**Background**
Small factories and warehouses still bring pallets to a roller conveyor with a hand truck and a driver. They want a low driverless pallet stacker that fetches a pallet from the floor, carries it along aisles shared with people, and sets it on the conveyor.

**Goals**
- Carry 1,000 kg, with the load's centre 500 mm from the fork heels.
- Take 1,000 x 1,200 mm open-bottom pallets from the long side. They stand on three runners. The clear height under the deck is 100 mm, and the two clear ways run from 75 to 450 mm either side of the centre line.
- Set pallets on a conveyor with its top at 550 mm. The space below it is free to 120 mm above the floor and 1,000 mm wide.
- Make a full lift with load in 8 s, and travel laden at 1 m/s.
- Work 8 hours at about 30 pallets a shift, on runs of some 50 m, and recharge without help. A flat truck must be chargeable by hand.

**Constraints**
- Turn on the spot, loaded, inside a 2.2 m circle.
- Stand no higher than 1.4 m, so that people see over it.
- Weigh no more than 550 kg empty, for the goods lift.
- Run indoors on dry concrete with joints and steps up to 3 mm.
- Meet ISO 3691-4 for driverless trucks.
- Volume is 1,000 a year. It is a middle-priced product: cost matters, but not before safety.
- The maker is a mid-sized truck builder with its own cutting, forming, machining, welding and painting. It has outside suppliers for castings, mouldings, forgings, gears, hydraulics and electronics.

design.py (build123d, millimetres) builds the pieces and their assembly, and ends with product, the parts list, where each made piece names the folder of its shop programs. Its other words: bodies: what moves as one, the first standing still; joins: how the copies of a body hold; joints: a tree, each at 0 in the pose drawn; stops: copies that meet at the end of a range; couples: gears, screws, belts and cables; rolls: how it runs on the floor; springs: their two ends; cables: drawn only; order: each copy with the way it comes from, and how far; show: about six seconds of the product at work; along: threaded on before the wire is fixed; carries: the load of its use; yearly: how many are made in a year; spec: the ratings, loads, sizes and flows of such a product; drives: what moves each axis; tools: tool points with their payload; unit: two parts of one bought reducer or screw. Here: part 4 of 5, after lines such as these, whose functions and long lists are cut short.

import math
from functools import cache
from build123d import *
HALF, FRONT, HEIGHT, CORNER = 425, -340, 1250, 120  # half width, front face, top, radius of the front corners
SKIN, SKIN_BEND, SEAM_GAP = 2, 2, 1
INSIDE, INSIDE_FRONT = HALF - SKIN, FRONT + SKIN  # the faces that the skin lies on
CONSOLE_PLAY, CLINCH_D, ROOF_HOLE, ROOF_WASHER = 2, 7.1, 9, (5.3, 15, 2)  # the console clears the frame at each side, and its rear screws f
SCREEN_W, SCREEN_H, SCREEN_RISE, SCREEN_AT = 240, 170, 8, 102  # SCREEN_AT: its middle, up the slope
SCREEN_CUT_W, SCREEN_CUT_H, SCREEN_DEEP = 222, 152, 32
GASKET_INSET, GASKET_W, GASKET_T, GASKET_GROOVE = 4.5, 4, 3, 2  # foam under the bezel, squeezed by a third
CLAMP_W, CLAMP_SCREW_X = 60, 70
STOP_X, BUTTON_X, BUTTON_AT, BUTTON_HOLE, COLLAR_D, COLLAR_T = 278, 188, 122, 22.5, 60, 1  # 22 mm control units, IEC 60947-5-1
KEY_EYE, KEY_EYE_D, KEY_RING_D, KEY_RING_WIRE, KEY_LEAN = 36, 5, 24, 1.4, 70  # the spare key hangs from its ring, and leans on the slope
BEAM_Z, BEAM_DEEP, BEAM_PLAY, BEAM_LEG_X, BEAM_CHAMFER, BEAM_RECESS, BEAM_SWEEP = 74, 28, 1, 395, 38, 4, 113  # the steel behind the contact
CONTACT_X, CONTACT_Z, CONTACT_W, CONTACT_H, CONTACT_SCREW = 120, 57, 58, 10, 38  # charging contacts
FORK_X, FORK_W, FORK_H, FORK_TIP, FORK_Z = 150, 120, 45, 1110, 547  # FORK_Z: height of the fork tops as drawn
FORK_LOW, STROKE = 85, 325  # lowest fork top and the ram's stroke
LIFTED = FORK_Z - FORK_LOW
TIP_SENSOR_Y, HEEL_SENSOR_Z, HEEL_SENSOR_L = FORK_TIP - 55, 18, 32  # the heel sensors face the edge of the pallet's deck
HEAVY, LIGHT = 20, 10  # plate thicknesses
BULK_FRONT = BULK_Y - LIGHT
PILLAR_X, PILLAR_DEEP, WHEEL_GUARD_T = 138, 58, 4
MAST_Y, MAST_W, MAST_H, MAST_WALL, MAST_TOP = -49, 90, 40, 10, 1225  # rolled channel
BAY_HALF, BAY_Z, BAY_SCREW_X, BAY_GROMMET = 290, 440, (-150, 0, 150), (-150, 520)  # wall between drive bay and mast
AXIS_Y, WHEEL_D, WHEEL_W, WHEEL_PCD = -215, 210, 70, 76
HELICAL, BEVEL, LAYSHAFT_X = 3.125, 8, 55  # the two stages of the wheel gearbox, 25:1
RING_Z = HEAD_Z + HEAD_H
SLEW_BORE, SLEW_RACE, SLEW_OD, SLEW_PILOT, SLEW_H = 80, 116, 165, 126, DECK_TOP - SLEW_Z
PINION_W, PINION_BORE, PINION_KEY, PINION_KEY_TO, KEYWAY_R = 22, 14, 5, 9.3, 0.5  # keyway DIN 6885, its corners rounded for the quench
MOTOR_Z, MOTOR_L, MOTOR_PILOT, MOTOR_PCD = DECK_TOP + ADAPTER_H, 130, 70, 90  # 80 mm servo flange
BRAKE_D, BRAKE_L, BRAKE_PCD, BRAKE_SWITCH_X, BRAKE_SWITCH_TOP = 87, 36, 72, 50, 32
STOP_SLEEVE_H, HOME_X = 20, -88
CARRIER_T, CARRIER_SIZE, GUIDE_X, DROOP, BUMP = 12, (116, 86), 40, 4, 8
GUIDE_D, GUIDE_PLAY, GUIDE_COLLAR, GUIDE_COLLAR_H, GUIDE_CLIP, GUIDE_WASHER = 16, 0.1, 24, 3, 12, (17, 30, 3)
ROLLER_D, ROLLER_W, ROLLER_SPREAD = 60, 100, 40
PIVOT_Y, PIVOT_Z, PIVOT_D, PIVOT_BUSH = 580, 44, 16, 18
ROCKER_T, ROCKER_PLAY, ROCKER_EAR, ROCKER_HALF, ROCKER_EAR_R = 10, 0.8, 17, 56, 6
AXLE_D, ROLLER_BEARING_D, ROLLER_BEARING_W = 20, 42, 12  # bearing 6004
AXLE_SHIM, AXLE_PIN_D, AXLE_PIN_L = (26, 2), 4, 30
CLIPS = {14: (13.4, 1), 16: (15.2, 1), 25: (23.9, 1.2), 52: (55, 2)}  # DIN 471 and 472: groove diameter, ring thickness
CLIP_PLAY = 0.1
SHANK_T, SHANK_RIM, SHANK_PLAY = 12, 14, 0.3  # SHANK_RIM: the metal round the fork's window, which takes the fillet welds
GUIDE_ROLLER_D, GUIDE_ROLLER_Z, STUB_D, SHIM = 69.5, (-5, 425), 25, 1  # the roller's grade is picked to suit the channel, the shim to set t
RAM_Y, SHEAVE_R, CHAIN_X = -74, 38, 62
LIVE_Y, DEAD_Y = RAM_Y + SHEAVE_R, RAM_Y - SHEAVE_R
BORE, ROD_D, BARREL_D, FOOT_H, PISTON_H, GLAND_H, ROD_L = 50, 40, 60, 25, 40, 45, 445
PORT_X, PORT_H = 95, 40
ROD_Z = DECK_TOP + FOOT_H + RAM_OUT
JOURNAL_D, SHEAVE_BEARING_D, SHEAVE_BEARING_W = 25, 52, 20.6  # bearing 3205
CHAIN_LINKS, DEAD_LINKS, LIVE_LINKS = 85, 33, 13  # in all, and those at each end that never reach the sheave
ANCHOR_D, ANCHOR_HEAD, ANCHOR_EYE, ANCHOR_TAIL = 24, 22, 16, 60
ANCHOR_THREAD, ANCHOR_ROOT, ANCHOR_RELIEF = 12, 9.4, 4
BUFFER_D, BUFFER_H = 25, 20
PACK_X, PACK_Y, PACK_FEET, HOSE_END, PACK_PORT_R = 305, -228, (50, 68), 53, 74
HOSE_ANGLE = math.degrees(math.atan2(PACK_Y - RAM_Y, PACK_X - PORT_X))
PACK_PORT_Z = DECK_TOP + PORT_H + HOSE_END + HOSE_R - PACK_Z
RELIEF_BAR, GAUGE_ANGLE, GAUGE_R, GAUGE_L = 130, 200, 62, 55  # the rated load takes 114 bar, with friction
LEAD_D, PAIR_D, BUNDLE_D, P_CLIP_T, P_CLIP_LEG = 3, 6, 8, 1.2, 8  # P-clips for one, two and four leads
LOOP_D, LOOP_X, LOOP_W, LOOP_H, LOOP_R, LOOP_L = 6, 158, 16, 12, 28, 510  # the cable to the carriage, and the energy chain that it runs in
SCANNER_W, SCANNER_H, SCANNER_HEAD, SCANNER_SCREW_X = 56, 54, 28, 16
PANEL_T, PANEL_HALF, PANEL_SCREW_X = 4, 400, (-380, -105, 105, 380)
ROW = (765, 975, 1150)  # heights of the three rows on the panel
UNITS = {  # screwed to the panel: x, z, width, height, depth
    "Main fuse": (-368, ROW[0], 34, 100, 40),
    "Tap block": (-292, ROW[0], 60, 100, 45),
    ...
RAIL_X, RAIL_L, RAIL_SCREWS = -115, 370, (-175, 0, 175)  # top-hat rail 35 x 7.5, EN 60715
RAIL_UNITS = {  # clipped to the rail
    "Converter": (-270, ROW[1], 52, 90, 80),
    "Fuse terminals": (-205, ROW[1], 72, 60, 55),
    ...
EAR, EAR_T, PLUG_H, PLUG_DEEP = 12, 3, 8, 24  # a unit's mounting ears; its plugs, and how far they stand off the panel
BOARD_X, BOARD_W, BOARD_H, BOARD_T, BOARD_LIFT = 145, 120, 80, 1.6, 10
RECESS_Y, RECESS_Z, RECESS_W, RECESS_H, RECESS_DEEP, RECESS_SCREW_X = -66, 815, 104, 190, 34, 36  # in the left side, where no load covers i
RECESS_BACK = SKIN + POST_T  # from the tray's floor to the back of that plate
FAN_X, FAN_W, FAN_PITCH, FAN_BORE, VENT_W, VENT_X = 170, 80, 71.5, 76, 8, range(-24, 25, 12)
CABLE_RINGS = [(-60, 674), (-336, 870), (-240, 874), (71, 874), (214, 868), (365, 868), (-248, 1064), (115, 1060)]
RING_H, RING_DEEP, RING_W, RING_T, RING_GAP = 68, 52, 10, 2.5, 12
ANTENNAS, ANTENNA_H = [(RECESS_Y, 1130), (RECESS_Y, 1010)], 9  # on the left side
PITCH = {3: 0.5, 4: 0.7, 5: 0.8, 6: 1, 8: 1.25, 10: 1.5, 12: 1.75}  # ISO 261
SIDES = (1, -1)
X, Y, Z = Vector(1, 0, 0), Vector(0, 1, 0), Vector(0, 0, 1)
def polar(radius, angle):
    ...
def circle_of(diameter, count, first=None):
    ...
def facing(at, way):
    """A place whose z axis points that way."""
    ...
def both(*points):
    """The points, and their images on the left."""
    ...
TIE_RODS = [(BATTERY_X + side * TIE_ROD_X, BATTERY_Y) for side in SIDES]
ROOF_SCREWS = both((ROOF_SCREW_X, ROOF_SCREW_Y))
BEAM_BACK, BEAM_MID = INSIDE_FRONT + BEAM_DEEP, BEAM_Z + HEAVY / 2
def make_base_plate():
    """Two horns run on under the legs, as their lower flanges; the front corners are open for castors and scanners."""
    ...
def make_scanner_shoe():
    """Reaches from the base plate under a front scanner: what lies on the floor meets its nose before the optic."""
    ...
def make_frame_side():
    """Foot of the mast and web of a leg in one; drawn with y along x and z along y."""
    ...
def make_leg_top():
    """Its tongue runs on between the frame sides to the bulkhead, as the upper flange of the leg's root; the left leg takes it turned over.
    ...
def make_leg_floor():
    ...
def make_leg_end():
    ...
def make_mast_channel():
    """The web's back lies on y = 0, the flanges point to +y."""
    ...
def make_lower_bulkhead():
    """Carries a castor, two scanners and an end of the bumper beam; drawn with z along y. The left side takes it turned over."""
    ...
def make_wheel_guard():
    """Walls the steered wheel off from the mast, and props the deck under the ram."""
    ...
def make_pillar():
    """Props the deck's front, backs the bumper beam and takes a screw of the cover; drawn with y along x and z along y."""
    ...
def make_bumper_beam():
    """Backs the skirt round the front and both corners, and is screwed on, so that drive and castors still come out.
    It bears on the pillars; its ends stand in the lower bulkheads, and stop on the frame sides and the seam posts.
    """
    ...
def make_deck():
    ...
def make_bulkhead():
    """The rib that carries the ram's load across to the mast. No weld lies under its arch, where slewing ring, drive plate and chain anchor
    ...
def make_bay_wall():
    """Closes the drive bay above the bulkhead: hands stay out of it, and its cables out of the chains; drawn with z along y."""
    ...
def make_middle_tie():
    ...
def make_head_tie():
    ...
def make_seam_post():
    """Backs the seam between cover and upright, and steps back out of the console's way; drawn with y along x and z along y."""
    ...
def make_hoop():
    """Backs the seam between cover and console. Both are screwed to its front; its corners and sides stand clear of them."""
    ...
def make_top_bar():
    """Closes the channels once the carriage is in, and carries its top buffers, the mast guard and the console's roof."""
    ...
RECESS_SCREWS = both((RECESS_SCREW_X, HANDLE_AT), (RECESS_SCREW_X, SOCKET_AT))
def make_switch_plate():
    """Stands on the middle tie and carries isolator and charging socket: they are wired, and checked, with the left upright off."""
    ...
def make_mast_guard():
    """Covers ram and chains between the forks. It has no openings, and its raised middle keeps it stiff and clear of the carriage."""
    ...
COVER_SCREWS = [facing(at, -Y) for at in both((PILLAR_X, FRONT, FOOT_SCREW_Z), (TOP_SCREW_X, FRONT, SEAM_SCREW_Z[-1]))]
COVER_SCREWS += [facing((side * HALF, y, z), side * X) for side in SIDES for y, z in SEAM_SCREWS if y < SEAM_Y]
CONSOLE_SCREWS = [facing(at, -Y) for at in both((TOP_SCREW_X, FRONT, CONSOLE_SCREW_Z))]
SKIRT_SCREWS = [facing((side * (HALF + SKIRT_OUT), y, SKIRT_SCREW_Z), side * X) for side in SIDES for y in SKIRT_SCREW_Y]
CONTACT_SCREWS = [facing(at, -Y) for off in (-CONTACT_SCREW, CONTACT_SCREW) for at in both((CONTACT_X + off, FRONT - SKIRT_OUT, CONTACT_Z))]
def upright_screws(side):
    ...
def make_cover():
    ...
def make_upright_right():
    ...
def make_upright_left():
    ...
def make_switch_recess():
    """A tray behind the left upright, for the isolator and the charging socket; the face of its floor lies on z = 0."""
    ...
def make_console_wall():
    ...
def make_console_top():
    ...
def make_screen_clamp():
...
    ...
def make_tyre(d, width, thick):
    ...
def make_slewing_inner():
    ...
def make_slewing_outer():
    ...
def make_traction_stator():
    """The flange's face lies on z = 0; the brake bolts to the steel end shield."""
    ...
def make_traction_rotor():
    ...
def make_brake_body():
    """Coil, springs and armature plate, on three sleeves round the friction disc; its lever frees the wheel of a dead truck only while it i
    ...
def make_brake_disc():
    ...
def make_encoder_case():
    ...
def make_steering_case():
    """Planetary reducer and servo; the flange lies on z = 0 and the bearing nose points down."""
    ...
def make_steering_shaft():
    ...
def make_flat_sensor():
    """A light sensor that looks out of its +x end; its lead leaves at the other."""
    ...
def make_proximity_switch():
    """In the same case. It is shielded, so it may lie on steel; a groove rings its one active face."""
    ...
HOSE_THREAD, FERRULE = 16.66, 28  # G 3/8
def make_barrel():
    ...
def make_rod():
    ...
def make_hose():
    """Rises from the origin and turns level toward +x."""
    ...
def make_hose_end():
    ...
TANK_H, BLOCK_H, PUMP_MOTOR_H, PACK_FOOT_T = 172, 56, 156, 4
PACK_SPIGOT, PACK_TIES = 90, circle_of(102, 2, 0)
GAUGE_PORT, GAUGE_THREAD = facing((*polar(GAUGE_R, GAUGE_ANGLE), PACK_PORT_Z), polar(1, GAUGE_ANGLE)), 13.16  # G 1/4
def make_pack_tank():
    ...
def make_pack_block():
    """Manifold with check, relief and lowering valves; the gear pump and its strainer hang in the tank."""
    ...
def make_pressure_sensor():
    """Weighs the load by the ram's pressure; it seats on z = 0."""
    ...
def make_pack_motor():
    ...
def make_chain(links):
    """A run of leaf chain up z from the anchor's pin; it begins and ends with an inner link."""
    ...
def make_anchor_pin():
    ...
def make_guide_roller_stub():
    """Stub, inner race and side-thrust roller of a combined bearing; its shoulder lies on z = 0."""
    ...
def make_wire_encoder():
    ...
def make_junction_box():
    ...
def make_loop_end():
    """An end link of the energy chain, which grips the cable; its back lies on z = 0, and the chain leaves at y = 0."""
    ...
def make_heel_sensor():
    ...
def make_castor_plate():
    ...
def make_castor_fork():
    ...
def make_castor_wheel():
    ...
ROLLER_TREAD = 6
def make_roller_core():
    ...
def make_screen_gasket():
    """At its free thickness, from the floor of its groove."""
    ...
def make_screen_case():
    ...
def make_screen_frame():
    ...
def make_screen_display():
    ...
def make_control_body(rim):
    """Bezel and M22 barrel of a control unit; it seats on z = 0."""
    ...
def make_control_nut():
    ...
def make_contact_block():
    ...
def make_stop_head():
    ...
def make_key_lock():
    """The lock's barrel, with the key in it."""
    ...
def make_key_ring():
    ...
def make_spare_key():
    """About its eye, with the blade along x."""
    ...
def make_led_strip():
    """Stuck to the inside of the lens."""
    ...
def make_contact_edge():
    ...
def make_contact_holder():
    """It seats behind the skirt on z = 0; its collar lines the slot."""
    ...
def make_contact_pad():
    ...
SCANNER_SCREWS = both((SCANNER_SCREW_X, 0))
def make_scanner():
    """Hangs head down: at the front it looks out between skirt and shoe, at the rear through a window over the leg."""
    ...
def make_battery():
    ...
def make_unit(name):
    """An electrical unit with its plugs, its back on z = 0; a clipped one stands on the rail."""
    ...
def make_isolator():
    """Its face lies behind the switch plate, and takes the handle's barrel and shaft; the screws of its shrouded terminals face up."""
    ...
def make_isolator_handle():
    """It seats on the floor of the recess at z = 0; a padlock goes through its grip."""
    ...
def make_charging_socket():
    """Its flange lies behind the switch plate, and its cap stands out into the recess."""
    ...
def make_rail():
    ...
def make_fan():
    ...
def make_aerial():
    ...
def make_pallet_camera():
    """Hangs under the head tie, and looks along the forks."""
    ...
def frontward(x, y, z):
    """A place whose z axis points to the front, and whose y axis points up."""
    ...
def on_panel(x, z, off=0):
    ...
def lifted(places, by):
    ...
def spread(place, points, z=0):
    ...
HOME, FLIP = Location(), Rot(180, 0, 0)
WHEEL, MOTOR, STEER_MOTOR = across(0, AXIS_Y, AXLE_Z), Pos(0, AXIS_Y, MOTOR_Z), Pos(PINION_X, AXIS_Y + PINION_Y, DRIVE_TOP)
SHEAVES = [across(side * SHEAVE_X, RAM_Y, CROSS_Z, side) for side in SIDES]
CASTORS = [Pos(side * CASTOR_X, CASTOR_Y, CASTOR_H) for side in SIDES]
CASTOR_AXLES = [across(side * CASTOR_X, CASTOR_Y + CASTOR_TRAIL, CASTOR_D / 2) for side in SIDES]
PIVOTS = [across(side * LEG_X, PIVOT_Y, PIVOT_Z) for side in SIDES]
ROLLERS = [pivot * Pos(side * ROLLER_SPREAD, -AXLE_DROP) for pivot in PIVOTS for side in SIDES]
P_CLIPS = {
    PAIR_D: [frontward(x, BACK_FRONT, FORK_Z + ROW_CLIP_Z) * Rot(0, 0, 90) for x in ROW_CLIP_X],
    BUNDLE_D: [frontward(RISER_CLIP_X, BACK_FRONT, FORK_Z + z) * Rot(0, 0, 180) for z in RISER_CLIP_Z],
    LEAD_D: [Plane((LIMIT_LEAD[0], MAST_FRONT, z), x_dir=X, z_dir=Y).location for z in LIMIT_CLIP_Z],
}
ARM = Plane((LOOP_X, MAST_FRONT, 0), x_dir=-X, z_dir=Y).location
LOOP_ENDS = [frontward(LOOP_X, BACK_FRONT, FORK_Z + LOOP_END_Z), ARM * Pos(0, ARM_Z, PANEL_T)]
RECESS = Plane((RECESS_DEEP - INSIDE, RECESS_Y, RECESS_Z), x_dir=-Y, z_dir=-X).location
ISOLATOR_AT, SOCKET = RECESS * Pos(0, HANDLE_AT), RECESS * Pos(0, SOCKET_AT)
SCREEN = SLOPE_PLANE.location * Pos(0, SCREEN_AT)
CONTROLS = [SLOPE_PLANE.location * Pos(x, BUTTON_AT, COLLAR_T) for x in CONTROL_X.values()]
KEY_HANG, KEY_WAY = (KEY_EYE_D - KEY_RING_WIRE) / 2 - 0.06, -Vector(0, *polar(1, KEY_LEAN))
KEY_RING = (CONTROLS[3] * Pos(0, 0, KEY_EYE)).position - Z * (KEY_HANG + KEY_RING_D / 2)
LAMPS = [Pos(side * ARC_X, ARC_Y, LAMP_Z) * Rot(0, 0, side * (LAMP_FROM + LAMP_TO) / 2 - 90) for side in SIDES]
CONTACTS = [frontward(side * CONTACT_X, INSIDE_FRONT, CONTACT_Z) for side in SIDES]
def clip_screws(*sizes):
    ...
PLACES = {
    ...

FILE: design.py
    **{name: [on_panel(x, z)] for name, (x, z, *_) in {**UNITS, **RAIL_UNITS}.items()},
    "Unit screw": [on_panel(*point, EAR_T) for point in UNIT_SCREWS],
    "Rail": [on_panel(RAIL_X, ROW[1])],
    "Rail screw": [on_panel(RAIL_X + x, ROW[1], 1) for x in RAIL_SCREWS],
    "Standoff": [on_panel(*point) for point in STANDOFFS],
    "Interface board": [on_panel(BOARD_X, ROW[1], BOARD_LIFT)],
    "Board screw": [on_panel(*point, BOARD_LIFT + BOARD_T) for point in STANDOFFS],
    "Fan": [on_panel(FAN_X, ROW[2])],
    "Fan screw": [on_panel(*point, 25) for point in FAN_SCREWS],
    "Grommet": [*[on_panel(*point, -PANEL_T) for point in PANEL_GROMMETS], frontward(BAY_GROMMET[0], BULK_FRONT, BAY_GROMMET[1])],
    "Cable ring": [on_panel(*point) for point in CABLE_RINGS],
    "Cable ring screw": [on_panel(*point, RING_T) for point in CABLE_RINGS],
    "Loop arm": [ARM],
    "Loop arm screw": spread(ARM, ARM_SCREWS, PANEL_T),
    "Loop end": LOOP_ENDS,
    "Loop end screw": [place for end in LOOP_ENDS for place in spread(end, LOOP_SCREWS, EAR_T)],
    "P-clip": P_CLIPS[PAIR_D],
    "Riser clip": P_CLIPS[BUNDLE_D],
    "P-clip screw": clip_screws(PAIR_D, BUNDLE_D),
    # skin
    "Bumper beam": [Pos(0, 0, BEAM_Z)],
    "Beam screw": [frontward(side * PILLAR_X, INSIDE_FRONT + BEAM_RECESS, BEAM_MID) for side in SIDES],
    "Skirt": [HOME],
    "Skirt screw": SKIRT_SCREWS,
    "Contact edge": [HOME],
    "Contact holder": CONTACTS,
    "Contact pad": CONTACTS,
    "Contact screw": CONTACT_SCREWS,
    "Upright right": [HOME],
    "Upright left": [HOME],
    "Aerial": [facing((-HALF, y, z), -X) for y, z in ANTENNAS],
    "Aerial nut": [facing((-INSIDE, y, z), X) for y, z in ANTENNAS],
    "Switch recess": [RECESS],
    "Isolator": [ISOLATOR_AT],
    "Isolator handle": [ISOLATOR_AT],
    "Handle nut": lifted([ISOLATOR_AT], -RECESS_BACK),
    "Charging socket": [SOCKET],
    "Recess screw": spread(RECESS, RECESS_SCREWS),
    "Upright screw": upright_screws(1) + upright_screws(-1),
    "Cover": [HOME],
    "Cover screw": COVER_SCREWS,
    "Console wall": [HOME],
    "Console top": [HOME],
    "Console screw": CONSOLE_SCREWS,
    "Roof standoff": [place * FLIP for place in spread(HOME, ROOF_SCREWS, HEIGHT)],
    "Roof washer": [place * FLIP for place in spread(HOME, ROOF_SCREWS, MAST_TOP)],
    "Roof screw": [place * FLIP for place in spread(HOME, ROOF_SCREWS, MAST_TOP - ROOF_WASHER[2])],
    "Lamp lens": LAMPS,
    "Lamp strip": LAMPS,
    "Screen case": [SCREEN],
    "Screen frame": lifted([SCREEN], SCREEN_RISE - 3),
    "Screen display": lifted([SCREEN], SCREEN_RISE - 3),
    "Screen gasket": lifted([SCREEN], GASKET_GROOVE),
    "Screen clamp": [SCREEN],
    "Clamp screw": [place * FLIP for place in spread(SCREEN, both((CLAMP_SCREW_X, 0)), -SCREEN_DEEP - SKIN)],
    "Collar": lifted(CONTROLS, -COLLAR_T),
    "Stop button body": CONTROLS[:2],
    "Stop button head": CONTROLS[:2],
    "Start button body": CONTROLS[2:3],
    "Start button cap": lifted(CONTROLS[2:3], 2),
    "Key switch body": CONTROLS[3:],
    "Key switch lock": CONTROLS[3:],
    "Key ring": [facing(KEY_RING, Y)],
    "Spare key": [Plane(KEY_RING - Z * KEY_RING_D / 2 + KEY_WAY * KEY_HANG, x_dir=KEY_WAY, z_dir=X).location],
    "Control nut": lifted(CONTROLS, -COLLAR_T - SKIN),
    "Contact block": lifted(CONTROLS, -12),
}


def placed(name, piece):
    return [place * piece for place in PLACES[name]]


if __name__ == "__main__":
    assembly = Compound(children=[
        *placed("Base plate", make_base_plate()),  # Base plate
        *placed("Frame side", make_frame_side()),  # Frame side
        *placed("Leg top", make_leg_top()),  # Leg top
        *placed("Leg floor", make_leg_floor()),  # Leg floor
        *placed("Leg end", make_leg_end()),  # Leg end
        *placed("Mast channel", make_mast_channel()),  # Mast channel
        *placed("Lower bulkhead", make_lower_bulkhead()),  # Lower bulkhead
        *placed("Wheel guard", make_wheel_guard()),  # Wheel guard
        *placed("Pillar", make_pillar()),  # Pillar
        *placed("Deck", make_deck()),  # Deck
        *placed("Bulkhead", make_bulkhead()),  # Bulkhead
        *placed("Middle tie", make_middle_tie()),  # Middle tie
        *placed("Head tie", make_head_tie()),  # Head tie
        *placed("Seam post", make_seam_post()),  # Seam post
        *placed("Hoop", make_hoop()),  # Hoop
        *placed("Scanner shoe", make_scanner_shoe()),  # Scanner shoe
        *placed("Switch plate", make_switch_plate()),  # Switch plate
        *placed("Top bar", make_top_bar()),  # Top bar
        *placed("Top bar screw", make_cap_screw(10, 25)),  # Top bar screw
        *placed("Top buffer", make_buffer()),  # Top buffer
        *placed("Mast guard", make_mast_guard()),  # Mast guard
        *placed("Guard screw", make_button_screw(5, 12)),  # Guard screw
        *placed("Bay wall", make_bay_wall()),  # Bay wall
        *placed("Bay wall screw", make_button_screw(5, 10)),  # Bay wall screw
        *placed("Rocker plate", make_rocker_plate()),  # Rocker plate
        *placed("Rocker bush", make_ring(PIVOT_D, PIVOT_BUSH, ROCKER_T)),  # Rocker bush
        *placed("Roller axle", make_roller_axle()),  # Roller axle
        *placed("Roller core", make_roller_core()),  # Roller core
        *placed("Roller tread", make_tyre(ROLLER_D, ROLLER_W, ROLLER_TREAD)),  # Roller tread
        *placed("Roller bearing inner", make_ring(AXLE_D, 27, ROLLER_BEARING_W)),  # Roller bearing inner
        *placed("Roller bearing outer", make_ring(27.1, ROLLER_BEARING_D, ROLLER_BEARING_W)),  # Roller bearing outer
        *placed("Axle shim", make_ring(AXLE_D, *AXLE_SHIM)),  # Axle shim
        *placed("Axle pin", make_spring_pin()),  # Axle pin
        *placed("Rocker pin", make_rocker_pin()),  # Rocker pin
        *placed("Rocker clip", make_circlip(PIVOT_D)),  # Rocker clip
        *placed("Castor shelf", make_castor_shelf()),  # Castor shelf
        *placed("Shelf screw", make_cap_screw(8, 20)),  # Shelf screw
        *placed("Castor carrier", make_castor_carrier()),  # Castor carrier
        *placed("Guide pin", make_guide_pin()),  # Guide pin
        *placed("Castor spring", make_castor_spring()),  # Castor spring
        *placed("Guide bush", make_guide_bush()),  # Guide bush
        *placed("Guide clip", make_e_clip(GUIDE_CLIP)),  # Guide clip
        *placed("Guide washer", make_ring(*GUIDE_WASHER)),  # Guide washer
        *placed("Castor plate", make_castor_plate()),  # Castor plate
        *placed("Castor fork", make_castor_fork()),  # Castor fork
        *placed("Castor wheel", make_castor_wheel()),  # Castor wheel
        *placed("Castor screw", make_cap_screw(8, 16)),  # Castor screw
        *placed("Gearbox housing", make_gearbox_housing()),  # Gearbox housing
        *placed("Gearbox input", make_gearbox_input()),  # Gearbox input
        *placed("Gearbox layshaft", make_gearbox_layshaft()),  # Gearbox layshaft
        *placed("Gearbox output", make_gearbox_output()),  # Gearbox output
        *placed("Wheel centre", make_wheel_centre()),  # Wheel centre
        *placed("Drive tyre", make_tyre(WHEEL_D, WHEEL_W, 20)),  # Drive tyre
        *placed("Wheel screw", make_cap_screw(10, 25)),  # Wheel screw
        *placed("Ring gear", make_ring_gear()),  # Ring gear
        *placed("Slewing inner ring", make_slewing_inner()),  # Slewing inner ring
        *placed("Slewing outer ring", make_slewing_outer()),  # Slewing outer ring
        *placed("Motor adapter", make_motor_adapter()),  # Motor adapter
        *placed("Adapter screw", make_cap_screw(6, 65)),  # Adapter screw
        *placed("Steering flag", make_hardened_dowel()),  # Steering flag
        *placed("Drive plate", make_drive_plate()),  # Drive plate
        *placed("Slewing screw", make_cap_screw(6, 30)),  # Slewing screw
        *placed("Stop sleeve", make_ring(6.4, 12, STOP_SLEEVE_H)),  # Stop sleeve
        *placed("Stop screw", make_cap_screw(6, 50)),  # Stop screw
        *placed("Traction stator", make_traction_stator()),  # Traction stator
        *placed("Traction rotor", make_traction_rotor()),  # Traction rotor
        *placed("Motor key", make_key(*MOTOR_KEY[:2])),  # Motor key
        *placed("Motor screw", make_cap_screw(5, 20)),  # Motor screw
        *placed("Brake key", make_key(*BRAKE_KEY[:2])),  # Brake key
        *placed("Brake disc", make_brake_disc()),  # Brake disc
        *placed("Brake body", make_brake_body()),  # Brake body
        *placed("Encoder case", make_encoder_case()),  # Encoder case
        *placed("Encoder hub", make_ring(8, 14, 18)),  # Encoder hub
        *placed("Brake screw", make_cap_screw(4, 45)),  # Brake screw
        *placed("Steering motor", make_steering_case()),  # Steering motor
        *placed("Steering shaft", make_steering_shaft()),  # Steering shaft
        *placed("Steering motor screw", make_cap_screw(5, 20)),  # Steering motor screw
        *placed("Pinion key", make_key(*STEER_KEY[:2])),  # Pinion key
        *placed("Pinion", make_pinion()),  # Pinion
        *placed("Pinion clip", make_circlip(PINION_BORE)),  # Pinion clip
        *placed("Home switch", make_proximity_switch()),  # Home switch
        *placed("Home switch screw", make_cap_screw(3, 12)),  # Home switch screw
        *placed("Drive dowel", make_pull_dowel()),  # Drive dowel
        *placed("Drive screw", make_cap_screw(10, 30)),  # Drive screw
        *placed("Carriage plate", make_carriage_plate()),  # Carriage plate
        *placed("Cheek", make_cheek()),  # Cheek
        *placed("Fork shank", make_fork_shank()),  # Fork shank
        *placed("Heel rib", make_heel_rib()),  # Heel rib
        *placed("Chain lug", make_chain_lug()),  # Chain lug
        *placed("Fork", make_fork()),  # Fork
        *placed("Fork floor", make_fork_floor()),  # Fork floor
        *placed("Fork nose", make_fork_nose()),  # Fork nose
        *placed("Guide roller stub", make_guide_roller_stub()),  # Guide roller stub
        *placed("Guide roller", make_ring(42.1, GUIDE_ROLLER_D, 22)),  # Guide roller
        *placed("Roller shim", make_ring(STUB_D, 35, SHIM)),  # Roller shim
        *placed("Stub washer", make_ring(10.5, 35, 6)),  # Stub washer
        *placed("Stub screw", make_cap_screw(10, 25)),  # Stub screw
        *placed("Tip sensor", make_flat_sensor()),  # Tip sensor
        *placed("Tip sensor screw", make_cap_screw(3, 12)),  # Tip sensor screw
        *placed("Pallet sensor", make_heel_sensor()),  # Pallet sensor
        *placed("Sensor nut", make_nut(12, thin=True)),  # Sensor nut
        *placed("Junction box", make_junction_box()),  # Junction box
        *placed("Junction screw", make_cap_screw(4, 12)),  # Junction screw
        *placed("Wire flag", make_wire_flag()),  # Wire flag
        *placed("Flag screw", make_cap_screw(5, 12)),  # Flag screw
        *placed("Cylinder barrel", make_barrel()),  # Cylinder barrel
        *placed("Cylinder rod", make_rod()),  # Cylinder rod
        *placed("Cylinder screw", make_cap_screw(12, 35)),  # Cylinder screw
        *placed("Ram strap", make_ram_strap()),  # Ram strap
        *placed("Strap screw", make_cap_screw(6, 16)),  # Strap screw
        *placed("Crosshead", make_crosshead()),  # Crosshead
        *placed("Sheave", make_sheave()),  # Sheave
        *placed("Sheave bearing inner", make_ring(JOURNAL_D, 34, SHEAVE_BEARING_W)),  # Sheave bearing inner
        *placed("Sheave bearing outer", make_ring(34.1, SHEAVE_BEARING_D, SHEAVE_BEARING_W)),  # Sheave bearing outer
        *placed("Sheave clip", make_circlip(SHEAVE_BEARING_D)),  # Sheave clip
        *placed("Journal clip", make_circlip(JOURNAL_D)),  # Journal clip
        *placed("Chain guard", make_chain_guard()),  # Chain guard
        *placed("Crosshead bolt", make_hexagon_bolt(12, 60)),  # Crosshead bolt
        *placed("Chain anchor", make_chain_anchor()),  # Chain anchor
        *placed("Anchor lock nut", make_nut(12, thin=True)),  # Anchor lock nut
        *placed("Anchor nut", make_nut(12)),  # Anchor nut
        *placed("Fixed chain run", make_chain(DEAD_LINKS)),  # Fixed chain run
        *placed("Lifting chain run", make_chain(LIVE_LINKS)),  # Lifting chain run
        *placed("Anchor pin", make_anchor_pin()),  # Anchor pin
        *placed("Anchor clip", make_e_clip(4)),  # Anchor clip
        *placed("Pack buffer", make_buffer()),  # Pack buffer
        *placed("Pack tank", make_pack_tank()),  # Pack tank

        *placed("Pack block", make_pack_block()),  # Pack block
        *placed("Pressure sensor", make_pressure_sensor()),  # Pressure sensor
        *placed("Pack motor", make_pack_motor()),  # Pack motor
        *placed("Pack tie bolt", make_cap_screw(6, 220)),  # Pack tie bolt
        *placed("Pack screw", make_cap_screw(6, 10)),  # Pack screw
        *placed("Hose", make_hose()),  # Hose
        *placed("Hose end", make_hose_end()),  # Hose end
        *placed("Height encoder", make_wire_encoder()),  # Height encoder
        *placed("Height encoder screw", make_cap_screw(4, 12)),  # Height encoder screw
        *placed("Limit switch", make_proximity_switch()),  # Limit switch
        *placed("Limit switch screw", make_cap_screw(3, 10)),  # Limit switch screw
        *placed("Limit bracket", make_limit_bracket()),  # Limit bracket
        *placed("Limit bracket screw", make_cap_screw(4, 10)),  # Limit bracket screw
        *placed("Lead clip", make_p_clip(LEAD_D)),  # Lead clip
        *placed("Lead clip screw", make_cap_screw(4, 8)),  # Lead clip screw
        *placed("Battery tray", make_battery_tray()),  # Battery tray
        *placed("Battery", make_battery()),  # Battery
        *placed("Battery bar", make_battery_bar()),  # Battery bar
        *placed("Tie rod", make_tie_rod()),  # Tie rod
        *placed("Tray nut", make_nut(8)),  # Tray nut
        *placed("Battery nut", make_lock_nut()),  # Battery nut
        *placed("Scanner bracket", make_scanner_bracket()),  # Scanner bracket
        *placed("Scanner cradle", make_scanner_cradle()),  # Scanner cradle
        *placed("Cradle screw", make_cap_screw(5, 10)),  # Cradle screw
        *placed("Rear scanner bracket", make_rear_scanner_bracket()),  # Rear scanner bracket
        *placed("Scanner", make_scanner()),  # Scanner
        *placed("Scanner screw", make_cap_screw(4, 10)),  # Scanner screw
        *placed("Bracket screw", make_cap_screw(5, 12)),  # Bracket screw
        *placed("Pallet camera", make_pallet_camera()),  # Pallet camera
        *placed("Camera screw", make_cap_screw(4, 12)),  # Camera screw
        *placed("Panel", make_panel()),  # Panel
        *placed("Panel screw", make_button_screw(6, 12)),  # Panel screw
        *placed("Main fuse", make_unit("Main fuse")),  # Main fuse
        *placed("Tap block", make_unit("Tap block")),  # Tap block
        *placed("Main contactor", make_unit("Main contactor")),  # Main contactor
        *placed("Bus block", make_unit("Bus block")),  # Bus block
        *placed("Traction drive", make_unit("Traction drive")),  # Traction drive
        *placed("Steering drive", make_unit("Steering drive")),  # Steering drive
        *placed("Pump contactor", make_unit("Pump contactor")),  # Pump contactor
        *placed("Charge contactor", make_unit("Charge contactor")),  # Charge contactor
        *placed("Pump controller", make_unit("Pump controller")),  # Pump controller
        *placed("Computer", make_unit("Computer")),  # Computer
        *placed("Ceiling camera", make_unit("Ceiling camera")),  # Ceiling camera
        *placed("Speaker", make_unit("Speaker")),  # Speaker
        *placed("Converter", make_unit("Converter")),  # Converter
        *placed("Fuse terminals", make_unit("Fuse terminals")),  # Fuse terminals
        *placed("Precharge relay", make_unit("Precharge relay")),  # Precharge relay
        *placed("Safety controller", make_unit("Safety controller")),  # Safety controller
        *placed("Router", make_unit("Router")),  # Router
        *placed("Unit screw", make_cap_screw(4, 8)),  # Unit screw
        *placed("Rail", make_rail()),  # Rail
        *placed("Rail screw", make_button_screw(4, 6)),  # Rail screw
        *placed("Standoff", make_standoff()),  # Standoff
        *placed("Interface board", make_interface_board()),  # Interface board
        *placed("Board screw", make_cap_screw(3, 6)),  # Board screw
        *placed("Fan", make_fan()),  # Fan
        *placed("Fan screw", make_cap_screw(4, 30)),  # Fan screw
        *placed("Grommet", make_grommet()),  # Grommet
        *placed("Cable ring", make_cable_ring()),  # Cable ring
        *placed("Cable ring screw", make_cap_screw(4, 8)),  # Cable ring screw
        *placed("Loop arm", make_loop_arm()),  # Loop arm
        *placed("Loop arm screw", make_button_screw(5, 12)),  # Loop arm screw
        *placed("Loop end", make_loop_end()),  # Loop end
        *placed("Loop end screw", make_cap_screw(4, 8)),  # Loop end screw
        *placed("P-clip", make_p_clip(PAIR_D)),  # P-clip
        *placed("Riser clip", make_p_clip(BUNDLE_D)),  # Riser clip
        *placed("P-clip screw", make_cap_screw(4, 8)),  # P-clip screw
        *placed("Bumper beam", make_bumper_beam()),  # Bumper beam
        *placed("Beam screw", make_button_screw(6, 35)),  # Beam screw
        *placed("Skirt", make_skirt()),  # Skirt
        *placed("Skirt screw", make_button_screw(5, 10)),  # Skirt screw
        *placed("Contact edge", make_contact_edge()),  # Contact edge
        *placed("Contact holder", make_contact_holder()),  # Contact holder
        *placed("Contact pad", make_contact_pad()),  # Contact pad
        *placed("Contact screw", make_button_screw(4, 12)),  # Contact screw
        *placed("Upright right", make_upright_right()),  # Upright right
        *placed("Upright left", make_upright_left()),  # Upright left
        *placed("Aerial", make_aerial()),  # Aerial
        *placed("Aerial nut", make_nut(12, thin=True)),  # Aerial nut
        *placed("Switch recess", make_switch_recess()),  # Switch recess
        *placed("Isolator", make_isolator()),  # Isolator
        *placed("Isolator handle", make_isolator_handle()),  # Isolator handle
        *placed("Handle nut", make_control_nut()),  # Handle nut
        *placed("Charging socket", make_charging_socket()),  # Charging socket
        *placed("Recess screw", make_button_screw(4, 16)),  # Recess screw
        *placed("Upright screw", make_button_screw(5, 10)),  # Upright screw
        *placed("Cover", make_cover()),  # Cover
        *placed("Cover screw", make_button_screw(5, 10)),  # Cover screw
        *placed("Console wall", make_console_wall()),  # Console wall
        *placed("Console top", make_console_top()),  # Console top
        *placed("Console screw", make_button_screw(5, 10)),  # Console screw
        *placed("Roof standoff", make_ring(5, CLINCH_D, HEIGHT - MAST_TOP - LIGHT)),  # Roof standoff
        *placed("Roof washer", make_ring(*ROOF_WASHER)),  # Roof washer
        *placed("Roof screw", make_button_screw(5, 20)),  # Roof screw
        *placed("Lamp lens", make_lamp_lens()),  # Lamp lens
        *placed("Lamp strip", make_led_strip()),  # Lamp strip
        *placed("Screen case", make_screen_case()),  # Screen case
        *placed("Screen frame", make_screen_frame()),  # Screen frame
        *placed("Screen display", make_screen_display()),  # Screen display
        *placed("Screen gasket", make_screen_gasket()),  # Screen gasket
        *placed("Screen clamp", make_screen_clamp()),  # Screen clamp
        *placed("Clamp screw", make_cap_screw(4, 10)),  # Clamp screw
        *placed("Collar", make_ring(BUTTON_HOLE, COLLAR_D, COLLAR_T)),  # Collar
        *placed("Stop button body", make_control_body(11)),  # Stop button body
        *placed("Stop button head", make_stop_head()),  # Stop button head
        *placed("Start button body", make_control_body(7)),  # Start button body
        *placed("Start button cap", make_ring(0, 19, 4.5)),  # Start button cap
        *placed("Key switch body", make_control_body(9)),  # Key switch body
        *placed("Key switch lock", make_key_lock()),  # Key switch lock
        *placed("Key ring", make_key_ring()),  # Key ring
        *placed("Spare key", make_spare_key()),  # Spare key
        *placed("Control nut", make_control_nut()),  # Control nut
        *placed("Contact block", make_contact_block()),  # Contact block
    ])


# ================================================================ the product
def every(*names):
    return [f"{name}-{k + 1}" for name in names for k in range(len(PLACES[name]))]


def nth(k, *names, of=1):
    """The kth copy of each piece, or its kth run of so many copies."""
    return [f"{name}-{(k - 1) * of + n + 1}" for name in names for n in range(of)]


def place_of(copy):
    name, _, number = copy.rpartition("-")
    return PLACES[name][int(number) - 1]


def xyz(vector):
    return [round(value, 3) for value in vector]


def made(material, finish, *names):
    return {name: {"folder": name.lower().replace(" ", "_"), "material": material, "finish": finish} for name in names}


def bought(what, material, finish, grams, *threads, **more):
    return {"bought": what, "material": material, "finish": finish, "grams": grams, **({"threads": list(threads)} if threads else {}), **more}


def thread(d, at, way, length, male=False, pitch=None):
    return {"male": male, "d": d, "pitch": pitch or PITCH[d], "from": xyz(at), "to": xyz(Vector(*at) + way * length)}


def standard(size, *names, **more):
    return {name: {"bought": size, **more} for name in names}


def circlip(d, grams):
    groove, thick = CLIPS[d]
    kind = "shaft circlip DIN 471" if groove < d else "bore circlip DIN 472"
    return bought(f"{kind} {d} x {thick}, groove {groove} x {thick + CLIP_PLAY:g}", "spring steel", "blackened steel", grams, flexible=True)


BLACK, GLOSS, ORANGE = "black paint", "#141414 gloss paint", "#f26f16 paint"
GEARBOX = "vertical AGV wheel gearbox, helical and bevel reducer 25:1, 200 N m, oil filled"
TRACTION = "servo motor 24 V 750 W, 3000 rpm, 2.4 N m, 80 mm flange"
STEER = "servo gearmotor 24 V 400 W with planetary reducer 40:1 and absolute safety encoder, 40 N m"
SLEWING = "four-point slewing bearing 80 x 165 x 22, sealed"
BRAKE = "spring-applied holding brake 6 N m, 24 V 20 W, bore 11, with self-resetting hand release and release monitoring contact"
ENCODER = "hollow-shaft sine-cosine safety encoder 1024 lines, PL d, 5 V, bore 8, with clamp hub"
DRIVE_WHEEL = "polyurethane drive wheel 210 x 70, 5 bolts, 1000 kg"
CYLINDER = "single-acting hydraulic cylinder 50/40 x 325, 180 bar, with burst valve"
POWER_PACK = f"hydraulic power pack 24 V 2.2 kW, gear pump 3.4 ml, 2.5 l tank, {RELIEF_BAR} bar relief, check and proportional lowering valve with hand knob"
HOSE_SET = "hydraulic hose assembly DN8, 2 x G 3/8 swivel, 350 bar"
COMBINED = "combined mast roller bearing, grade 69.5 mm, with side-thrust roller and 25 mm stub"
CHAIN = f"leaf chain BL444, 44 kN, {CHAIN_LINKS} pitches in one length"
SHEAVE_BEARING = "double-row ball bearing 3205-2RS, 25 x 52 x 20.6"
ROLLER_BEARING = "deep-groove ball bearing 6004-2RS, 20 x 42 x 12"
CASTOR = "AGV swivel castor, top plate 100 x 84, 80 x 40 polyurethane, 250 kg"
LOAD_ROLLER = "polyurethane load roller 60 x 100, for 6004-2RS bearings, 600 kg"
TOUCHSCREEN = "touchscreen panel 9 inch, 24 V 7 W, Ethernet"
STOP_BUTTON = "emergency stop button 22 mm, 40 mm head, twist release"
START_BUTTON = "industrial push button 22 mm, momentary, flush"
KEY_SWITCH = "panel key switch 22 mm, 2 positions, maintained"
CHARGER = "charging contact 50 A, copper pad in an insulating holder"
ISOLATOR = "battery isolator switch 200 A, with lockable door handle on an 8 mm square shaft"
CONTACTOR = "DC contactor 200 A, 24 V coil with suppressor, with mirror contact"
PROXIMITY = "inductive proximity switch 24 V, flat, shielded, active face on top, 5 mm range"
BUFFER = bought("rubber buffer mount 25 x 20 M6, stud and tapped hole", "rubber on steel plates", "black rubber", 28, thread(6, (0, 0, 0), -Z, 10, male=True), thread(6, (0, 0, BUFFER_H), -Z, 8))
BARREL_THREAD = thread(22, (0, 0, -0.5), -Z, 15.5, male=True, pitch=1.5)
FIXING_RING = bought("fixing ring M22 x 1.5", "pa6", "grey plastic", 4, thread(22, (0, 0, 0), -Z, 6, pitch=1.5))
FRAME = ["Base plate", "Frame side", "Leg top", "Leg floor", "Leg end", "Mast channel", "Lower bulkhead", "Wheel guard", "Pillar", "Deck", "Bulkhead", "Middle tie", "Head tie", "Seam post", "Hoop", "Scanner shoe", "Switch plate"]
CARRIAGE_FRAME = ["Carriage plate", "Cheek", "Fork shank", "Heel rib", "Chain lug", "Fork", "Fork floor", "Fork nose"]

PIECES = {
    **made("structural steel S355", BLACK, *FRAME, *CARRIAGE_FRAME, "Top bar", "Drive plate", "Mast guard", "Castor shelf", "Bumper beam"),
    **made("structural steel S355", "zinc steel", "Rocker plate", "Castor carrier", "Chain guard", "Ram strap", "Battery bar"),
    **made("steel DC01", ORANGE, "Cover"),
    **made("steel DC01", GLOSS, "Upright right", "Upright left", "Switch recess", "Console wall", "Console top"),
    **made("steel DC01", BLACK, "Skirt"),
    **made("galvanised steel DX51D", "zinc steel", "Panel", "Battery tray", "Scanner bracket", "Rear scanner bracket", "Wire flag", "Screen clamp", "Bay wall", "Loop arm", "Scanner cradle", "Limit bracket"),
    **made("alloy steel 42CrMo4", "blackened steel", "Crosshead", "Chain anchor", "Ring gear", "Roller axle", "Guide pin", "Sheave"),
    **made("hardened shaft steel", "bright steel", "Rocker pin"),
    **made("case-hardening steel 16MnCr5", "blackened steel", "Pinion"),
    **made("aluminium 6061-T6", "aluminium", "Motor adapter"),
    **made("spring steel", "blackened steel", "Castor spring"),
    **made("acrylic", "white plastic", "Lamp lens"),
    **made("FR4", "green plastic", "Interface board"),
    **standard("ISO7380 M4x6", "Rail screw"),
    **standard("ISO7380 M4x12", "Contact screw"),
    **standard("ISO7380 M4x16", "Recess screw"),
    **standard("ISO7380 M5x10", "Skirt screw", "Bay wall screw"),
    **standard("ISO7380 M5x10", "Upright screw", "Cover screw", "Console screw", finish="zinc steel"),
    **standard("ISO7380 M5x12", "Guard screw", "Loop arm screw"),
    **standard("ISO7380 M5x20", "Roof screw"),
    **standard("ISO7380 M6x12", "Panel screw"),
    **standard("ISO7380 M6x35", "Beam screw"),
    **standard("ISO4762 M3x6", "Board screw"),
    **standard("ISO4762 M3x10", "Limit switch screw"),
    **standard("ISO4762 M3x12", "Tip sensor screw", "Home switch screw"),
    **standard("ISO4762 M4x8", "Unit screw", "Cable ring screw", "Loop end screw", "P-clip screw", "Lead clip screw"),
    **standard("ISO4762 M4x10", "Scanner screw", "Clamp screw", "Limit bracket screw"),
    **standard("ISO4762 M4x12", "Junction screw", "Height encoder screw", "Camera screw"),
    **standard("ISO4762 M4x30", "Fan screw"),
    **standard("ISO4762 M4x45", "Brake screw"),
    **standard("ISO4762 M5x10", "Cradle screw"),
    **standard("ISO4762 M5x12", "Flag screw", "Bracket screw"),
    **standard("ISO4762 M5x20", "Motor screw", "Steering motor screw"),
    **standard("ISO4762 M6x10", "Pack screw"),
    **standard("ISO4762 M6x16", "Strap screw"),
    **standard("ISO4762 M6x30", "Slewing screw"),
    **standard("ISO4762 M6x50", "Stop screw"),
    **standard("ISO4762 M6x65", "Adapter screw"),
    **standard("ISO4762 M8x16", "Castor screw"),
    **standard("ISO4762 M8x20", "Shelf screw"),
    **standard("ISO4762 M10x25", "Top bar screw", "Wheel screw", "Stub screw"),
    **standard("ISO4762 M10x30", "Drive screw"),
    **standard("ISO4762 M12x35", "Cylinder screw"),
    **standard("ISO4017 M12x60", "Crosshead bolt"),
    **standard("ISO4032 M12", "Anchor nut"),
    **standard("ISO4035 M12", "Anchor lock nut", "Aerial nut"),
    **standard("ISO4035 M12x1", "Sensor nut"),
    **standard("ISO4032 M8", "Tray nut"),
    **standard("ISO7040 M8", "Battery nut"),
    **standard("ROD M8x335", "Tie rod"),
    **standard("ISO7089 M16", "Guide washer"),
    **standard("DIN6799 4", "Anchor clip"),
    **standard("DIN6799 12", "Guide clip"),
    **standard("STANDOFF M5x15", "Roof standoff", finish=GLOSS),
    "Roof washer": bought("thick washer DIN 7349 5.3 x 15 x 2", "steel", "zinc steel", 2.4),
    "Steering flag": bought("hardened dowel pin 10 m6 x 35, steel, ISO 8734", "hardened steel, 60 HRC", "ground steel", 21.5),
    "Drive dowel": bought("hardened pull dowel 8 m6 x 28, with air flat, ISO 8735", "hardened steel, 60 HRC", "ground steel", 10),
    "Axle pin": bought("slotted spring pin ISO 8752 4 x 30, heavy duty, 11.24 kN", "spring steel", "oiled spring steel", 1.8),
    "Axle shim": bought("shim ring 20 x 26 x 2, steel", "steel", "bright steel", 3.4),
    "Roller shim": bought("shim ring 25 x 35 x 1, steel, DIN 988", "steel", "bright steel", 4),
    "Stub washer": bought("hardened thick washer 10.5 x 35 x 6", "steel", "zinc steel", 41),
    "Stop sleeve": bought("steel spacer sleeve 6.4 x 12 x 20", "steel", "zinc steel", 13),
    "Rocker bush": bought("wrapped PTFE bush 16 x 18 x 10", "bronze and PTFE on steel", "bronze", 4),
    "Guide bush": bought("flanged sintered bush 16 x 22 x 16, flange 28 x 3", "sintered bronze SINT-A50, oil-soaked", "bronze", 24),
    "Rocker clip": circlip(PIVOT_D, 0.8),
    "Pinion clip": circlip(PINION_BORE, 0.6),
    "Journal clip": circlip(JOURNAL_D, 1.9),
    "Sheave clip": circlip(SHEAVE_BEARING_D, 9),
    "Motor key": bought("parallel key DIN6885 A 6 x 6 x 25", "steel C45", "bright steel", 7),
    "Brake key": bought("parallel key DIN6885 A 4 x 4 x 14", "steel C45", "bright steel", 2),
    "Pinion key": bought("parallel key DIN6885 A 5 x 5 x 18", "steel C45", "bright steel", 3),
    "Top buffer": BUFFER,
    "Pack buffer": BUFFER,
    "Grommet": bought("push-in rubber grommet for a 20 mm hole, 20 x 15, 4 mm panel", "rubber", "black rubber", 2, flexible=True),
    "Cable ring": bought("open cable ring 68 x 52, for one M4 screw", "pa6", "grey plastic", 6),
    **{name: bought(f"nylon P-clip {d} mm, 10 wide, M4, black", "pa6", "black plastic", grams, flexible=True) for name, d, grams in (("Lead clip", LEAD_D, 0.5), ("P-clip", PAIR_D, 0.7), ("Riser clip", BUNDLE_D, 0.8))},
    "Loop end": bought(f"end link with strain relief, sold with its energy chain {LOOP_W} x {LOOP_H}, bend radius {LOOP_R}, {LOOP_L} long", "pa6", "black plastic", 4),
    "Standoff": bought("male-female hexagon standoff M3 x 10 + 6, brass", "brass", "brass", 2, thread(3, (0, 0, 0), -Z, 6, male=True), thread(3, (0, 0, BOARD_LIFT), -Z, 6)),
    "Roller core": bought(LOAD_ROLLER, "steel", "steel", 520),
    "Roller tread": bought(LOAD_ROLLER, "polyurethane", "#3a3050 plastic", 120),
    "Castor plate": bought(CASTOR, "steel", "zinc steel", 600),
    "Castor fork": bought(CASTOR, "steel", "zinc steel", 550),
    "Castor wheel": bought(CASTOR, "polyurethane on cast iron", "grey plastic", 900),
    "Gearbox housing": bought(GEARBOX, "cast iron", "dark grey paint", 7500, *[thread(6, (x, y, RING_Z), -Z, 15) for x, y in SLEW_INNER]),
    "Gearbox input": bought(GEARBOX, "hardened steel", "steel", 400),
    "Gearbox layshaft": bought(GEARBOX, "hardened steel", "steel", 850),
    "Gearbox output": bought(GEARBOX, "hardened steel", "steel", 2500, *[thread(10, (x, y, 10), Z, 15) for x, y in circle_of(WHEEL_PCD, 5)]),
    "Wheel centre": bought(DRIVE_WHEEL, "cast iron", "grey paint", 3700),
    "Drive tyre": bought(DRIVE_WHEEL, "polyurethane", "#2b2b2b plastic", 1000),
    "Slewing inner ring": bought(SLEWING, "bearing steel", "steel", 950),
    "Slewing outer ring": bought(SLEWING, "bearing steel", "steel", 1750, *[thread(6, (x, y, SLEW_H), -Z, SLEW_H - 1) for x, y in SLEW_OUTER]),
    "Traction stator": bought(TRACTION, "steel and copper", "black paint", 2600, *[thread(4, (x, y, MOTOR_L), -Z, 12) for x, y in circle_of(BRAKE_PCD, 3, 0)]),
    "Traction rotor": bought(TRACTION, "steel", "steel", 1100),
    "Brake body": bought(BRAKE, "steel", "zinc steel", 900),
    "Brake disc": bought(BRAKE, "steel hub, aluminium disc with linings", "dark grey", 80),
    "Encoder case": bought(ENCODER, "aluminium", "aluminium", 90),
    "Encoder hub": bought(ENCODER, "brass", "brass", 15),
    "Steering motor": bought(STEER, "steel and aluminium", "black paint", 3000),
    "Steering shaft": bought(STEER, "hardened steel", "steel", 210),
    "Cylinder barrel": bought(CYLINDER, "steel", "dark grey paint", 4450, thread(12, (0, 0, 0), Z, 19), thread(HOSE_THREAD, (PORT_X, 0, PORT_H - 9), Z, 18, male=True, pitch=1.337)),
    "Cylinder rod": bought(CYLINDER, "steel, hard chromed", "chrome", 4600, thread(12, (0, 0, ROD_L), -Z, 28)),
    "Pack tank": bought(POWER_PACK, "steel", "black paint", 2300, *[thread(6, (x, y, TANK_H), -Z, 9) for x, y in PACK_TIES]),
    "Pack block": bought(POWER_PACK, "aluminium", "aluminium", 3600, thread(HOSE_THREAD, (*polar(PACK_PORT_R - 2, HOSE_ANGLE + 180), PACK_PORT_Z), Vector(*polar(1, HOSE_ANGLE + 180)), 11, male=True, pitch=1.337), thread(GAUGE_THREAD, GAUGE_PORT.position, -Plane(GAUGE_PORT).z_dir, 14, pitch=1.337)),
    "Pressure sensor": bought("two-channel safety pressure sensor 250 bar, PL d, G 1/4, 24 V, 4 to 20 mA", "stainless steel", "bright steel", 90, thread(GAUGE_THREAD, (0, 0, 0), -Z, 12, male=True, pitch=1.337)),
    "Pack motor": bought(POWER_PACK, "steel and copper", "black paint", 8500),
    "Pack tie bolt": bought("motor tie bolt M6 x 220, 8.8", "steel", "zinc steel", 50, thread(6, (0, 0, -196), -Z, 24, male=True)),
    "Hose": bought(HOSE_SET, "rubber NBR with wire braid", "black rubber", 90, flexible=True),
    "Hose end": bought(HOSE_SET, "steel", "zinc steel", 110, thread(HOSE_THREAD, (0, 0, 0), Z, 9, pitch=1.337)),
    "Guide roller stub": bought(COMBINED, "bearing steel", "steel", 480, thread(10, (0, 0, 1 - HEAVY), Z, HEAVY + 1)),
    "Guide roller": bought(COMBINED, "bearing steel", "steel", 420),
    "Sheave bearing inner": bought(SHEAVE_BEARING, "bearing steel", "steel", 60),
    "Sheave bearing outer": bought(SHEAVE_BEARING, "bearing steel", "steel", 120),
    "Roller bearing inner": bought(ROLLER_BEARING, "bearing steel", "steel", 22),
    "Roller bearing outer": bought(ROLLER_BEARING, "bearing steel", "steel", 47),
    "Fixed chain run": bought(CHAIN, "alloy steel", "blackened steel", 600),
    "Lifting chain run": bought(CHAIN, "alloy steel", "blackened steel", 240),
    "Anchor pin": bought("hardened anchor pin 5 x 27 for leaf chain BL444", "hardened steel", "steel", 5),
    "Home switch": bought(PROXIMITY, "pbt", "yellow plastic", 20),
    "Limit switch": bought(PROXIMITY, "pbt", "yellow plastic", 20),
    "Tip sensor": bought("photoelectric sensor 24 V, flat, 300 mm range", "pbt", "blue plastic", 20),
    "Pallet sensor": bought("photoelectric sensor M12 x 1, 24 V, 50 mm range", "brass", "nickel", 25, thread(12, (0, 0, -1), -Z, HEEL_SENSOR_L - 5, male=True, pitch=1)),
    "Junction box": bought("sensor junction box, 4 ports, 24 V", "pa6", "grey plastic", 70),
    "Height encoder": bought("two-channel safety draw-wire encoder 1000 mm, PL d, 24 V", "aluminium", "aluminium", 400),
    "Scanner": bought("safety laser scanner 270 degrees, 24 V 4 W", "aluminium and pc", "dark grey plastic", 300, *[thread(4, (x, y, SCANNER_H), -Z, 8) for x, y in SCANNER_SCREWS]),
    "Pallet camera": bought("depth camera, power over Ethernet, 5 W", "aluminium", "dark grey paint", 180),
    "Battery": bought("lithium iron phosphate battery 24 V 80 Ah in a steel case, with management board, protection and thermistors", "steel", "blue paint", 19000),
    "Main fuse": bought("fuse 150 A in its holder", "pa6", "black plastic", 180),
    "Isolator": bought(ISOLATOR, "pa6", "red plastic", 420, *[thread(4, (x, 0, -RECESS_BACK), -Z, 10) for x, in both((RECESS_SCREW_X,))]),
    "Isolator handle": bought(ISOLATOR, "pa6 and steel", "red plastic", 50, BARREL_THREAD),
    "Charging socket": bought("panel charging socket 24 V 50 A, two poles and pilot contact, with cap", "pa6", "black plastic", 160, *[thread(4, (x, 0, -RECESS_BACK), -Z, 10) for x, in both((RECESS_SCREW_X,))]),
    "Tap block": bought("one-pole distribution block 200 A, with fused taps of 60 A, 60 A, 15 A and 5 A", "pa6", "grey plastic", 350),
    "Main contactor": bought(CONTACTOR, "pbt", "black plastic", 550),
    "Pump contactor": bought(CONTACTOR, "pbt", "black plastic", 550),
    "Precharge relay": bought("precharge relay 24 V with a 10 ohm 25 W resistor, with clip for top-hat rail", "pa6", "grey plastic", 130),
    "Charge contactor": bought("DC contactor 60 A, 24 V coil", "pbt", "black plastic", 300),
    "Bus block": bought("two-pole distribution block 200 A, with branch fuses of 60 A and 30 A", "pa6", "grey plastic", 520),
    "Traction drive": bought("servo drive 24 V, 40 A, 100 A peak, CAN, safe torque off, encoder loop-through, separate 24 V logic supply", "aluminium", "aluminium", 700),
    "Steering drive": bought("servo drive 24 V, 20 A, 50 A peak, CAN, safe torque off, encoder loop-through, separate 24 V logic supply", "aluminium", "aluminium", 500),
    "Pump controller": bought("DC pump motor controller 24 V, 150 A, CAN, separate 24 V logic supply", "aluminium", "aluminium", 900),
    "Computer": bought("fanless navigation computer with inertial sensor, 24 V 25 W", "aluminium", "dark grey paint", 1100),
    "Ceiling camera": bought("navigation camera, power over Ethernet, 3 W", "aluminium", "black paint", 90),
    "Speaker": bought("voice loudspeaker 8 ohm 5 W, in its case", "abs", "black plastic", 200),
    "Converter": bought("DC converter 24 V to 24 V, 240 W, with remote on and off, and clip for top-hat rail", "aluminium", "aluminium", 600),
    "Fuse terminals": bought("fused terminal block, 7 ways, with clip for top-hat rail", "pa6", "grey plastic", 160),
    "Safety controller": bought("two-channel safety controller 24 V 8 W, with speed, angle, height and load monitor, and clip for top-hat rail", "pc", "yellow plastic", 750),
    "Router": bought("Wi-Fi and 4G router with Ethernet switch, 24 V 6 W, with clip for top-hat rail", "aluminium", "dark grey paint", 350),
    "Rail": bought("top-hat rail 35 x 7.5, EN 60715", "steel", "zinc steel", 125),
    "Fan": bought("axial fan 80 x 80 x 25, 24 V 2.4 W", "pbt", "black plastic", 75),
    "Aerial": bought("puck aerial for Wi-Fi and 4G, M12 stud", "abs", "black plastic", 60, thread(12, (0, 0, 0), -Z, 14, male=True)),
    "Contact edge": bought("self-adhesive safety contact edge 22 x 12, 24 V", "rubber EPDM", "#1c1c1c rubber", 330),
    "Contact holder": bought(CHARGER, "pa6", "black plastic", 45, *[thread(4, (x, 0, 0), -Z, 11) for x, in both((CONTACT_SCREW,))]),
    "Contact pad": bought(CHARGER, "copper, nickel plated", "nickel", 25),
    "Lamp strip": bought("self-adhesive LED strip lamp 24 V 3 W", "silicone", "white", 8),
    "Screen case": bought(TOUCHSCREEN, "aluminium", "#b9bcc0 plastic", 900, *[thread(4, (x, 0, -SCREEN_DEEP), Z, 10) for x, in both((CLAMP_SCREW_X,))]),
    "Screen frame": bought(TOUCHSCREEN, "abs", "black plastic", 28),
    "Screen display": bought(TOUCHSCREEN, "glass", "#c6d2f5 plastic", 130),
    "Screen gasket": bought("self-adhesive foam gasket 4 x 3", "EPDM foam", "black rubber", 2),
    "Collar": bought("legend disc 60 mm for 22 mm control units", "pc", "#f4dc4a plastic", 3),
    "Stop button body": bought(STOP_BUTTON, "pa6", "#f4dc4a plastic", 14, BARREL_THREAD),
    "Stop button head": bought(STOP_BUTTON, "pa6", "red plastic", 12),
    "Start button body": bought(START_BUTTON, "zinc", "#dedac0 paint", 25, BARREL_THREAD),
    "Start button cap": bought(START_BUTTON, "pc", "#e8d060 plastic", 3),
    "Key switch body": bought(KEY_SWITCH, "zinc", "#c8cacc paint", 30, BARREL_THREAD),
    "Key switch lock": bought(KEY_SWITCH, "brass", "nickel", 25),
    "Key ring": bought("split key ring 25 mm", "spring steel", "nickel", 1),
    "Spare key": bought("second key, as sold with the lock", "brass", "nickel", 6),
    "Control nut": FIXING_RING,
    "Handle nut": FIXING_RING,
    "Contact block": bought("clip-on switch contact block, 2 poles, 24 V 3 A", "pa6", "grey plastic", 28),
}

PIECES["Chain anchor"]["threads"] = [thread(ANCHOR_THREAD, (0, 0, -ANCHOR_RELIEF), -Z, ANCHOR_TAIL - ANCHOR_RELIEF, male=True)]
PIECES["Fork shank"]["threads"] = [thread(12, (0, HEEL_SENSOR_Z, 0), Z, SHANK_T, pitch=1)]
PIECES["Deck"]["threads"] = [thread(d, (x, y, 0), Z, HEAVY) for d, places in ((8, TIE_RODS), (ANCHOR_THREAD, both((CHAIN_X, DEAD_Y)))) for x, y in places]

HANDS = {1: "right", 2: "left"}
BODIES = {
    "frame": ["Base plate-1"],
    "carriage": every(*CARRIAGE_FRAME, "Guide roller stub", "Roller shim", "Stub washer", "Stub screw", "Tip sensor", "Tip sensor screw", "Pallet sensor", "Sensor nut", "Junction box", "Junction screw", "Wire flag", "Flag screw", "Lifting chain run")
    + every("P-clip", "Riser clip", "P-clip screw", "Anchor nut")
    + ["Loop end-1", *nth(1, "Loop end screw", of=2), *nth(2, "Chain anchor", "Anchor lock nut", "Anchor pin", "Anchor clip", of=2)],
    "ram": every("Cylinder rod", "Crosshead", "Sheave bearing inner", "Journal clip", "Chain guard", "Crosshead bolt"),
    "steering": every("Gearbox housing", "Ring gear", "Slewing inner ring", "Motor adapter", "Adapter screw", "Steering flag", "Traction stator", "Motor screw", "Brake body", "Encoder case", "Brake screw"),
    "wheel": every("Gearbox output", "Wheel centre", "Drive tyre", "Wheel screw"),
    "layshaft": every("Gearbox layshaft"),
    "rotor": every("Traction rotor", "Motor key", "Gearbox input", "Brake key", "Brake disc", "Encoder hub"),
    "pinion": every("Steering shaft", "Pinion key", "Pinion", "Pinion clip"),
    **{f"{hand} sheave": nth(k, "Sheave", "Sheave bearing outer", "Sheave clip") for k, hand in HANDS.items()},
    **{f"{hand} rocker": nth(k, "Rocker plate", "Rocker bush", "Roller axle", of=2) + nth(k, "Roller bearing inner", "Axle shim", "Axle pin", of=4) for k, hand in HANDS.items()},
    **{f"{hand} suspension": nth(k, "Castor carrier", "Castor plate") + nth(k, "Guide pin", "Guide clip", "Guide washer", of=2) + nth(k, "Castor screw", of=4) for k, hand in HANDS.items()},
    **{f"{hand} castor": nth(k, "Castor fork") for k, hand in HANDS.items()},
    **{f"{hand} castor wheel": nth(k, "Castor wheel") for k, hand in HANDS.items()},
    **{f"load roller {k}": nth(k, "Roller core", "Roller tread") + nth(k, "Roller bearing outer", of=2) for k in (1, 2, 3, 4)},
    **{f"guide roller {k}": nth(k, "Guide roller") for k in (1, 2, 3, 4)},
}


def joint(name, kind, on, moves, at, axis, **more):
    return {"name": name, "type": kind, "on": on, "moves": moves, "at": xyz(at.position), "axis": xyz(axis), **more}


def spindle(body, on, at, axis):
    return joint(body, "hinge", on, body, at, axis)


LIFT_RANGE = [-LIFTED, 2 * STROKE - LIFTED]
JOINTS = [
    joint("steering", "hinge", "frame", "steering", WHEEL, Z, range=[-90, 90]),
    joint("traction", "hinge", "steering", "wheel", WHEEL, X),
    joint("lift", "slide", "frame", "carriage", Pos(0, MAST_Y, FORK_Z), Z, range=LIFT_RANGE),
    joint("ram", "slide", "frame", "ram", Pos(0, RAM_Y, ROD_Z), Z, range=[end / 2 for end in LIFT_RANGE]),
    spindle("layshaft", "steering", Pos(LAYSHAFT_X, AXIS_Y, GEAR_Z), Z),
    spindle("rotor", "steering", MOTOR, Z),
    spindle("pinion", "frame", STEER_MOTOR, Z),
    *[spindle(f"{hand} sheave", "ram", SHEAVES[k - 1], X) for k, hand in HANDS.items()],
    *[spindle(f"guide roller {k}", "carriage", at, X) for k, at in enumerate(PLACES["Guide roller"], 1)],
    # the rockers swing freely on their pins, to follow an uneven floor
    *[joint(f"{hand} rocker", "hinge", "frame", f"{hand} rocker", PIVOTS[k - 1], X, range=[-round(ROCK, 2), round(ROCK, 2)], holds_by="load") for k, hand in HANDS.items()],
    *[spindle(f"load roller {k}", f"{HANDS[(k + 1) // 2]} rocker", at, X) for k, at in enumerate(ROLLERS, 1)],
    *[joint(f"{hand} suspension", "slide", "frame", f"{hand} suspension", CASTORS[k - 1], Z, range=[-DROOP, BUMP]) for k, hand in HANDS.items()],
    *[spindle(f"{hand} castor", f"{hand} suspension", CASTORS[k - 1], Z) for k, hand in HANDS.items()],
    *[spindle(f"{hand} castor wheel", f"{hand} castor", CASTOR_AXLES[k - 1], X) for k, hand in HANDS.items()],
]

STOPS = [
    {"joint": "lift", "at": LIFT_RANGE[0], "between": ["Cheek-1", "Base plate-1"]},
    {"joint": "lift", "at": LIFT_RANGE[1], "between": ["Cheek-1", "Top buffer-1"]},
    *[{"joint": "ram", "at": end / 2, "between": ["Cylinder rod-1", "Cylinder barrel-1"]} for end in LIFT_RANGE],
    *[{"joint": f"{hand} rocker", "at": way * round(ROCK, 2), "between": [f"Rocker plate-{2 * k}", f"Leg top-{k}"]} for k, hand in HANDS.items() for way in SIDES],
    *[{"joint": f"{hand} suspension", "at": at, "between": [f"{piece}-{2 * k}", f"Guide bush-{4 * k - 2}"]} for k, hand in HANDS.items() for at, piece in ((-DROOP, "Guide clip"), (BUMP, "Guide pin"))],
]


def joined(how, *pairs):
    """Pairs of pieces; a number picks that copy."""
    return [[*(name if name[-1].isdigit() else f"{name}-1" for name in pair), how] for pair in pairs]


def side_welds(k):
    channel, inner, outer = f"Mast channel-{k}", f"Frame side-{2 * k - 1}", f"Frame side-{2 * k}"
    own = lambda name: f"{name}-{k}"
    frame = [(piece, "Base plate") for piece in (channel, inner, outer, own("Lower bulkhead"), own("Pillar"), own("Seam post"))]
    frame += [(piece, "Deck") for piece in (channel, inner, outer, own("Lower bulkhead"), own("Pillar"), own("Seam post"))]
    frame += [(own(piece), side) for piece in ("Leg floor", "Leg end", "Leg top", "Lower bulkhead") for side in (inner, outer)]
    frame += [(piece, tie) for piece in (channel, own("Seam post")) for tie in ("Middle tie", "Head tie")]
    frame += [(own("Leg floor"), "Base plate"), (own("Scanner shoe"), "Base plate"), (own("Leg top"), own("Lower bulkhead")), (own("Leg top"), channel)]
    frame += [(channel, inner), ("Wheel guard", inner), ("Hoop", own("Seam post")), ("Bulkhead", own("Seam post"))]
    carriage = [(own(piece), "Carriage plate") for piece in ("Cheek", "Fork")]
    carriage += [(own("Fork shank"), own(piece)) for piece in ("Fork", "Fork floor")] + [(own("Fork"), own(piece)) for piece in ("Fork floor", "Fork nose", "Cheek")]
    carriage += [(rib, own("Fork")) for rib in nth(k, "Heel rib", of=2)] + [(rib, piece) for rib in nth(k + 2, "Heel rib", of=2) for piece in (own("Fork shank"), "Carriage plate")]
    return frame + carriage
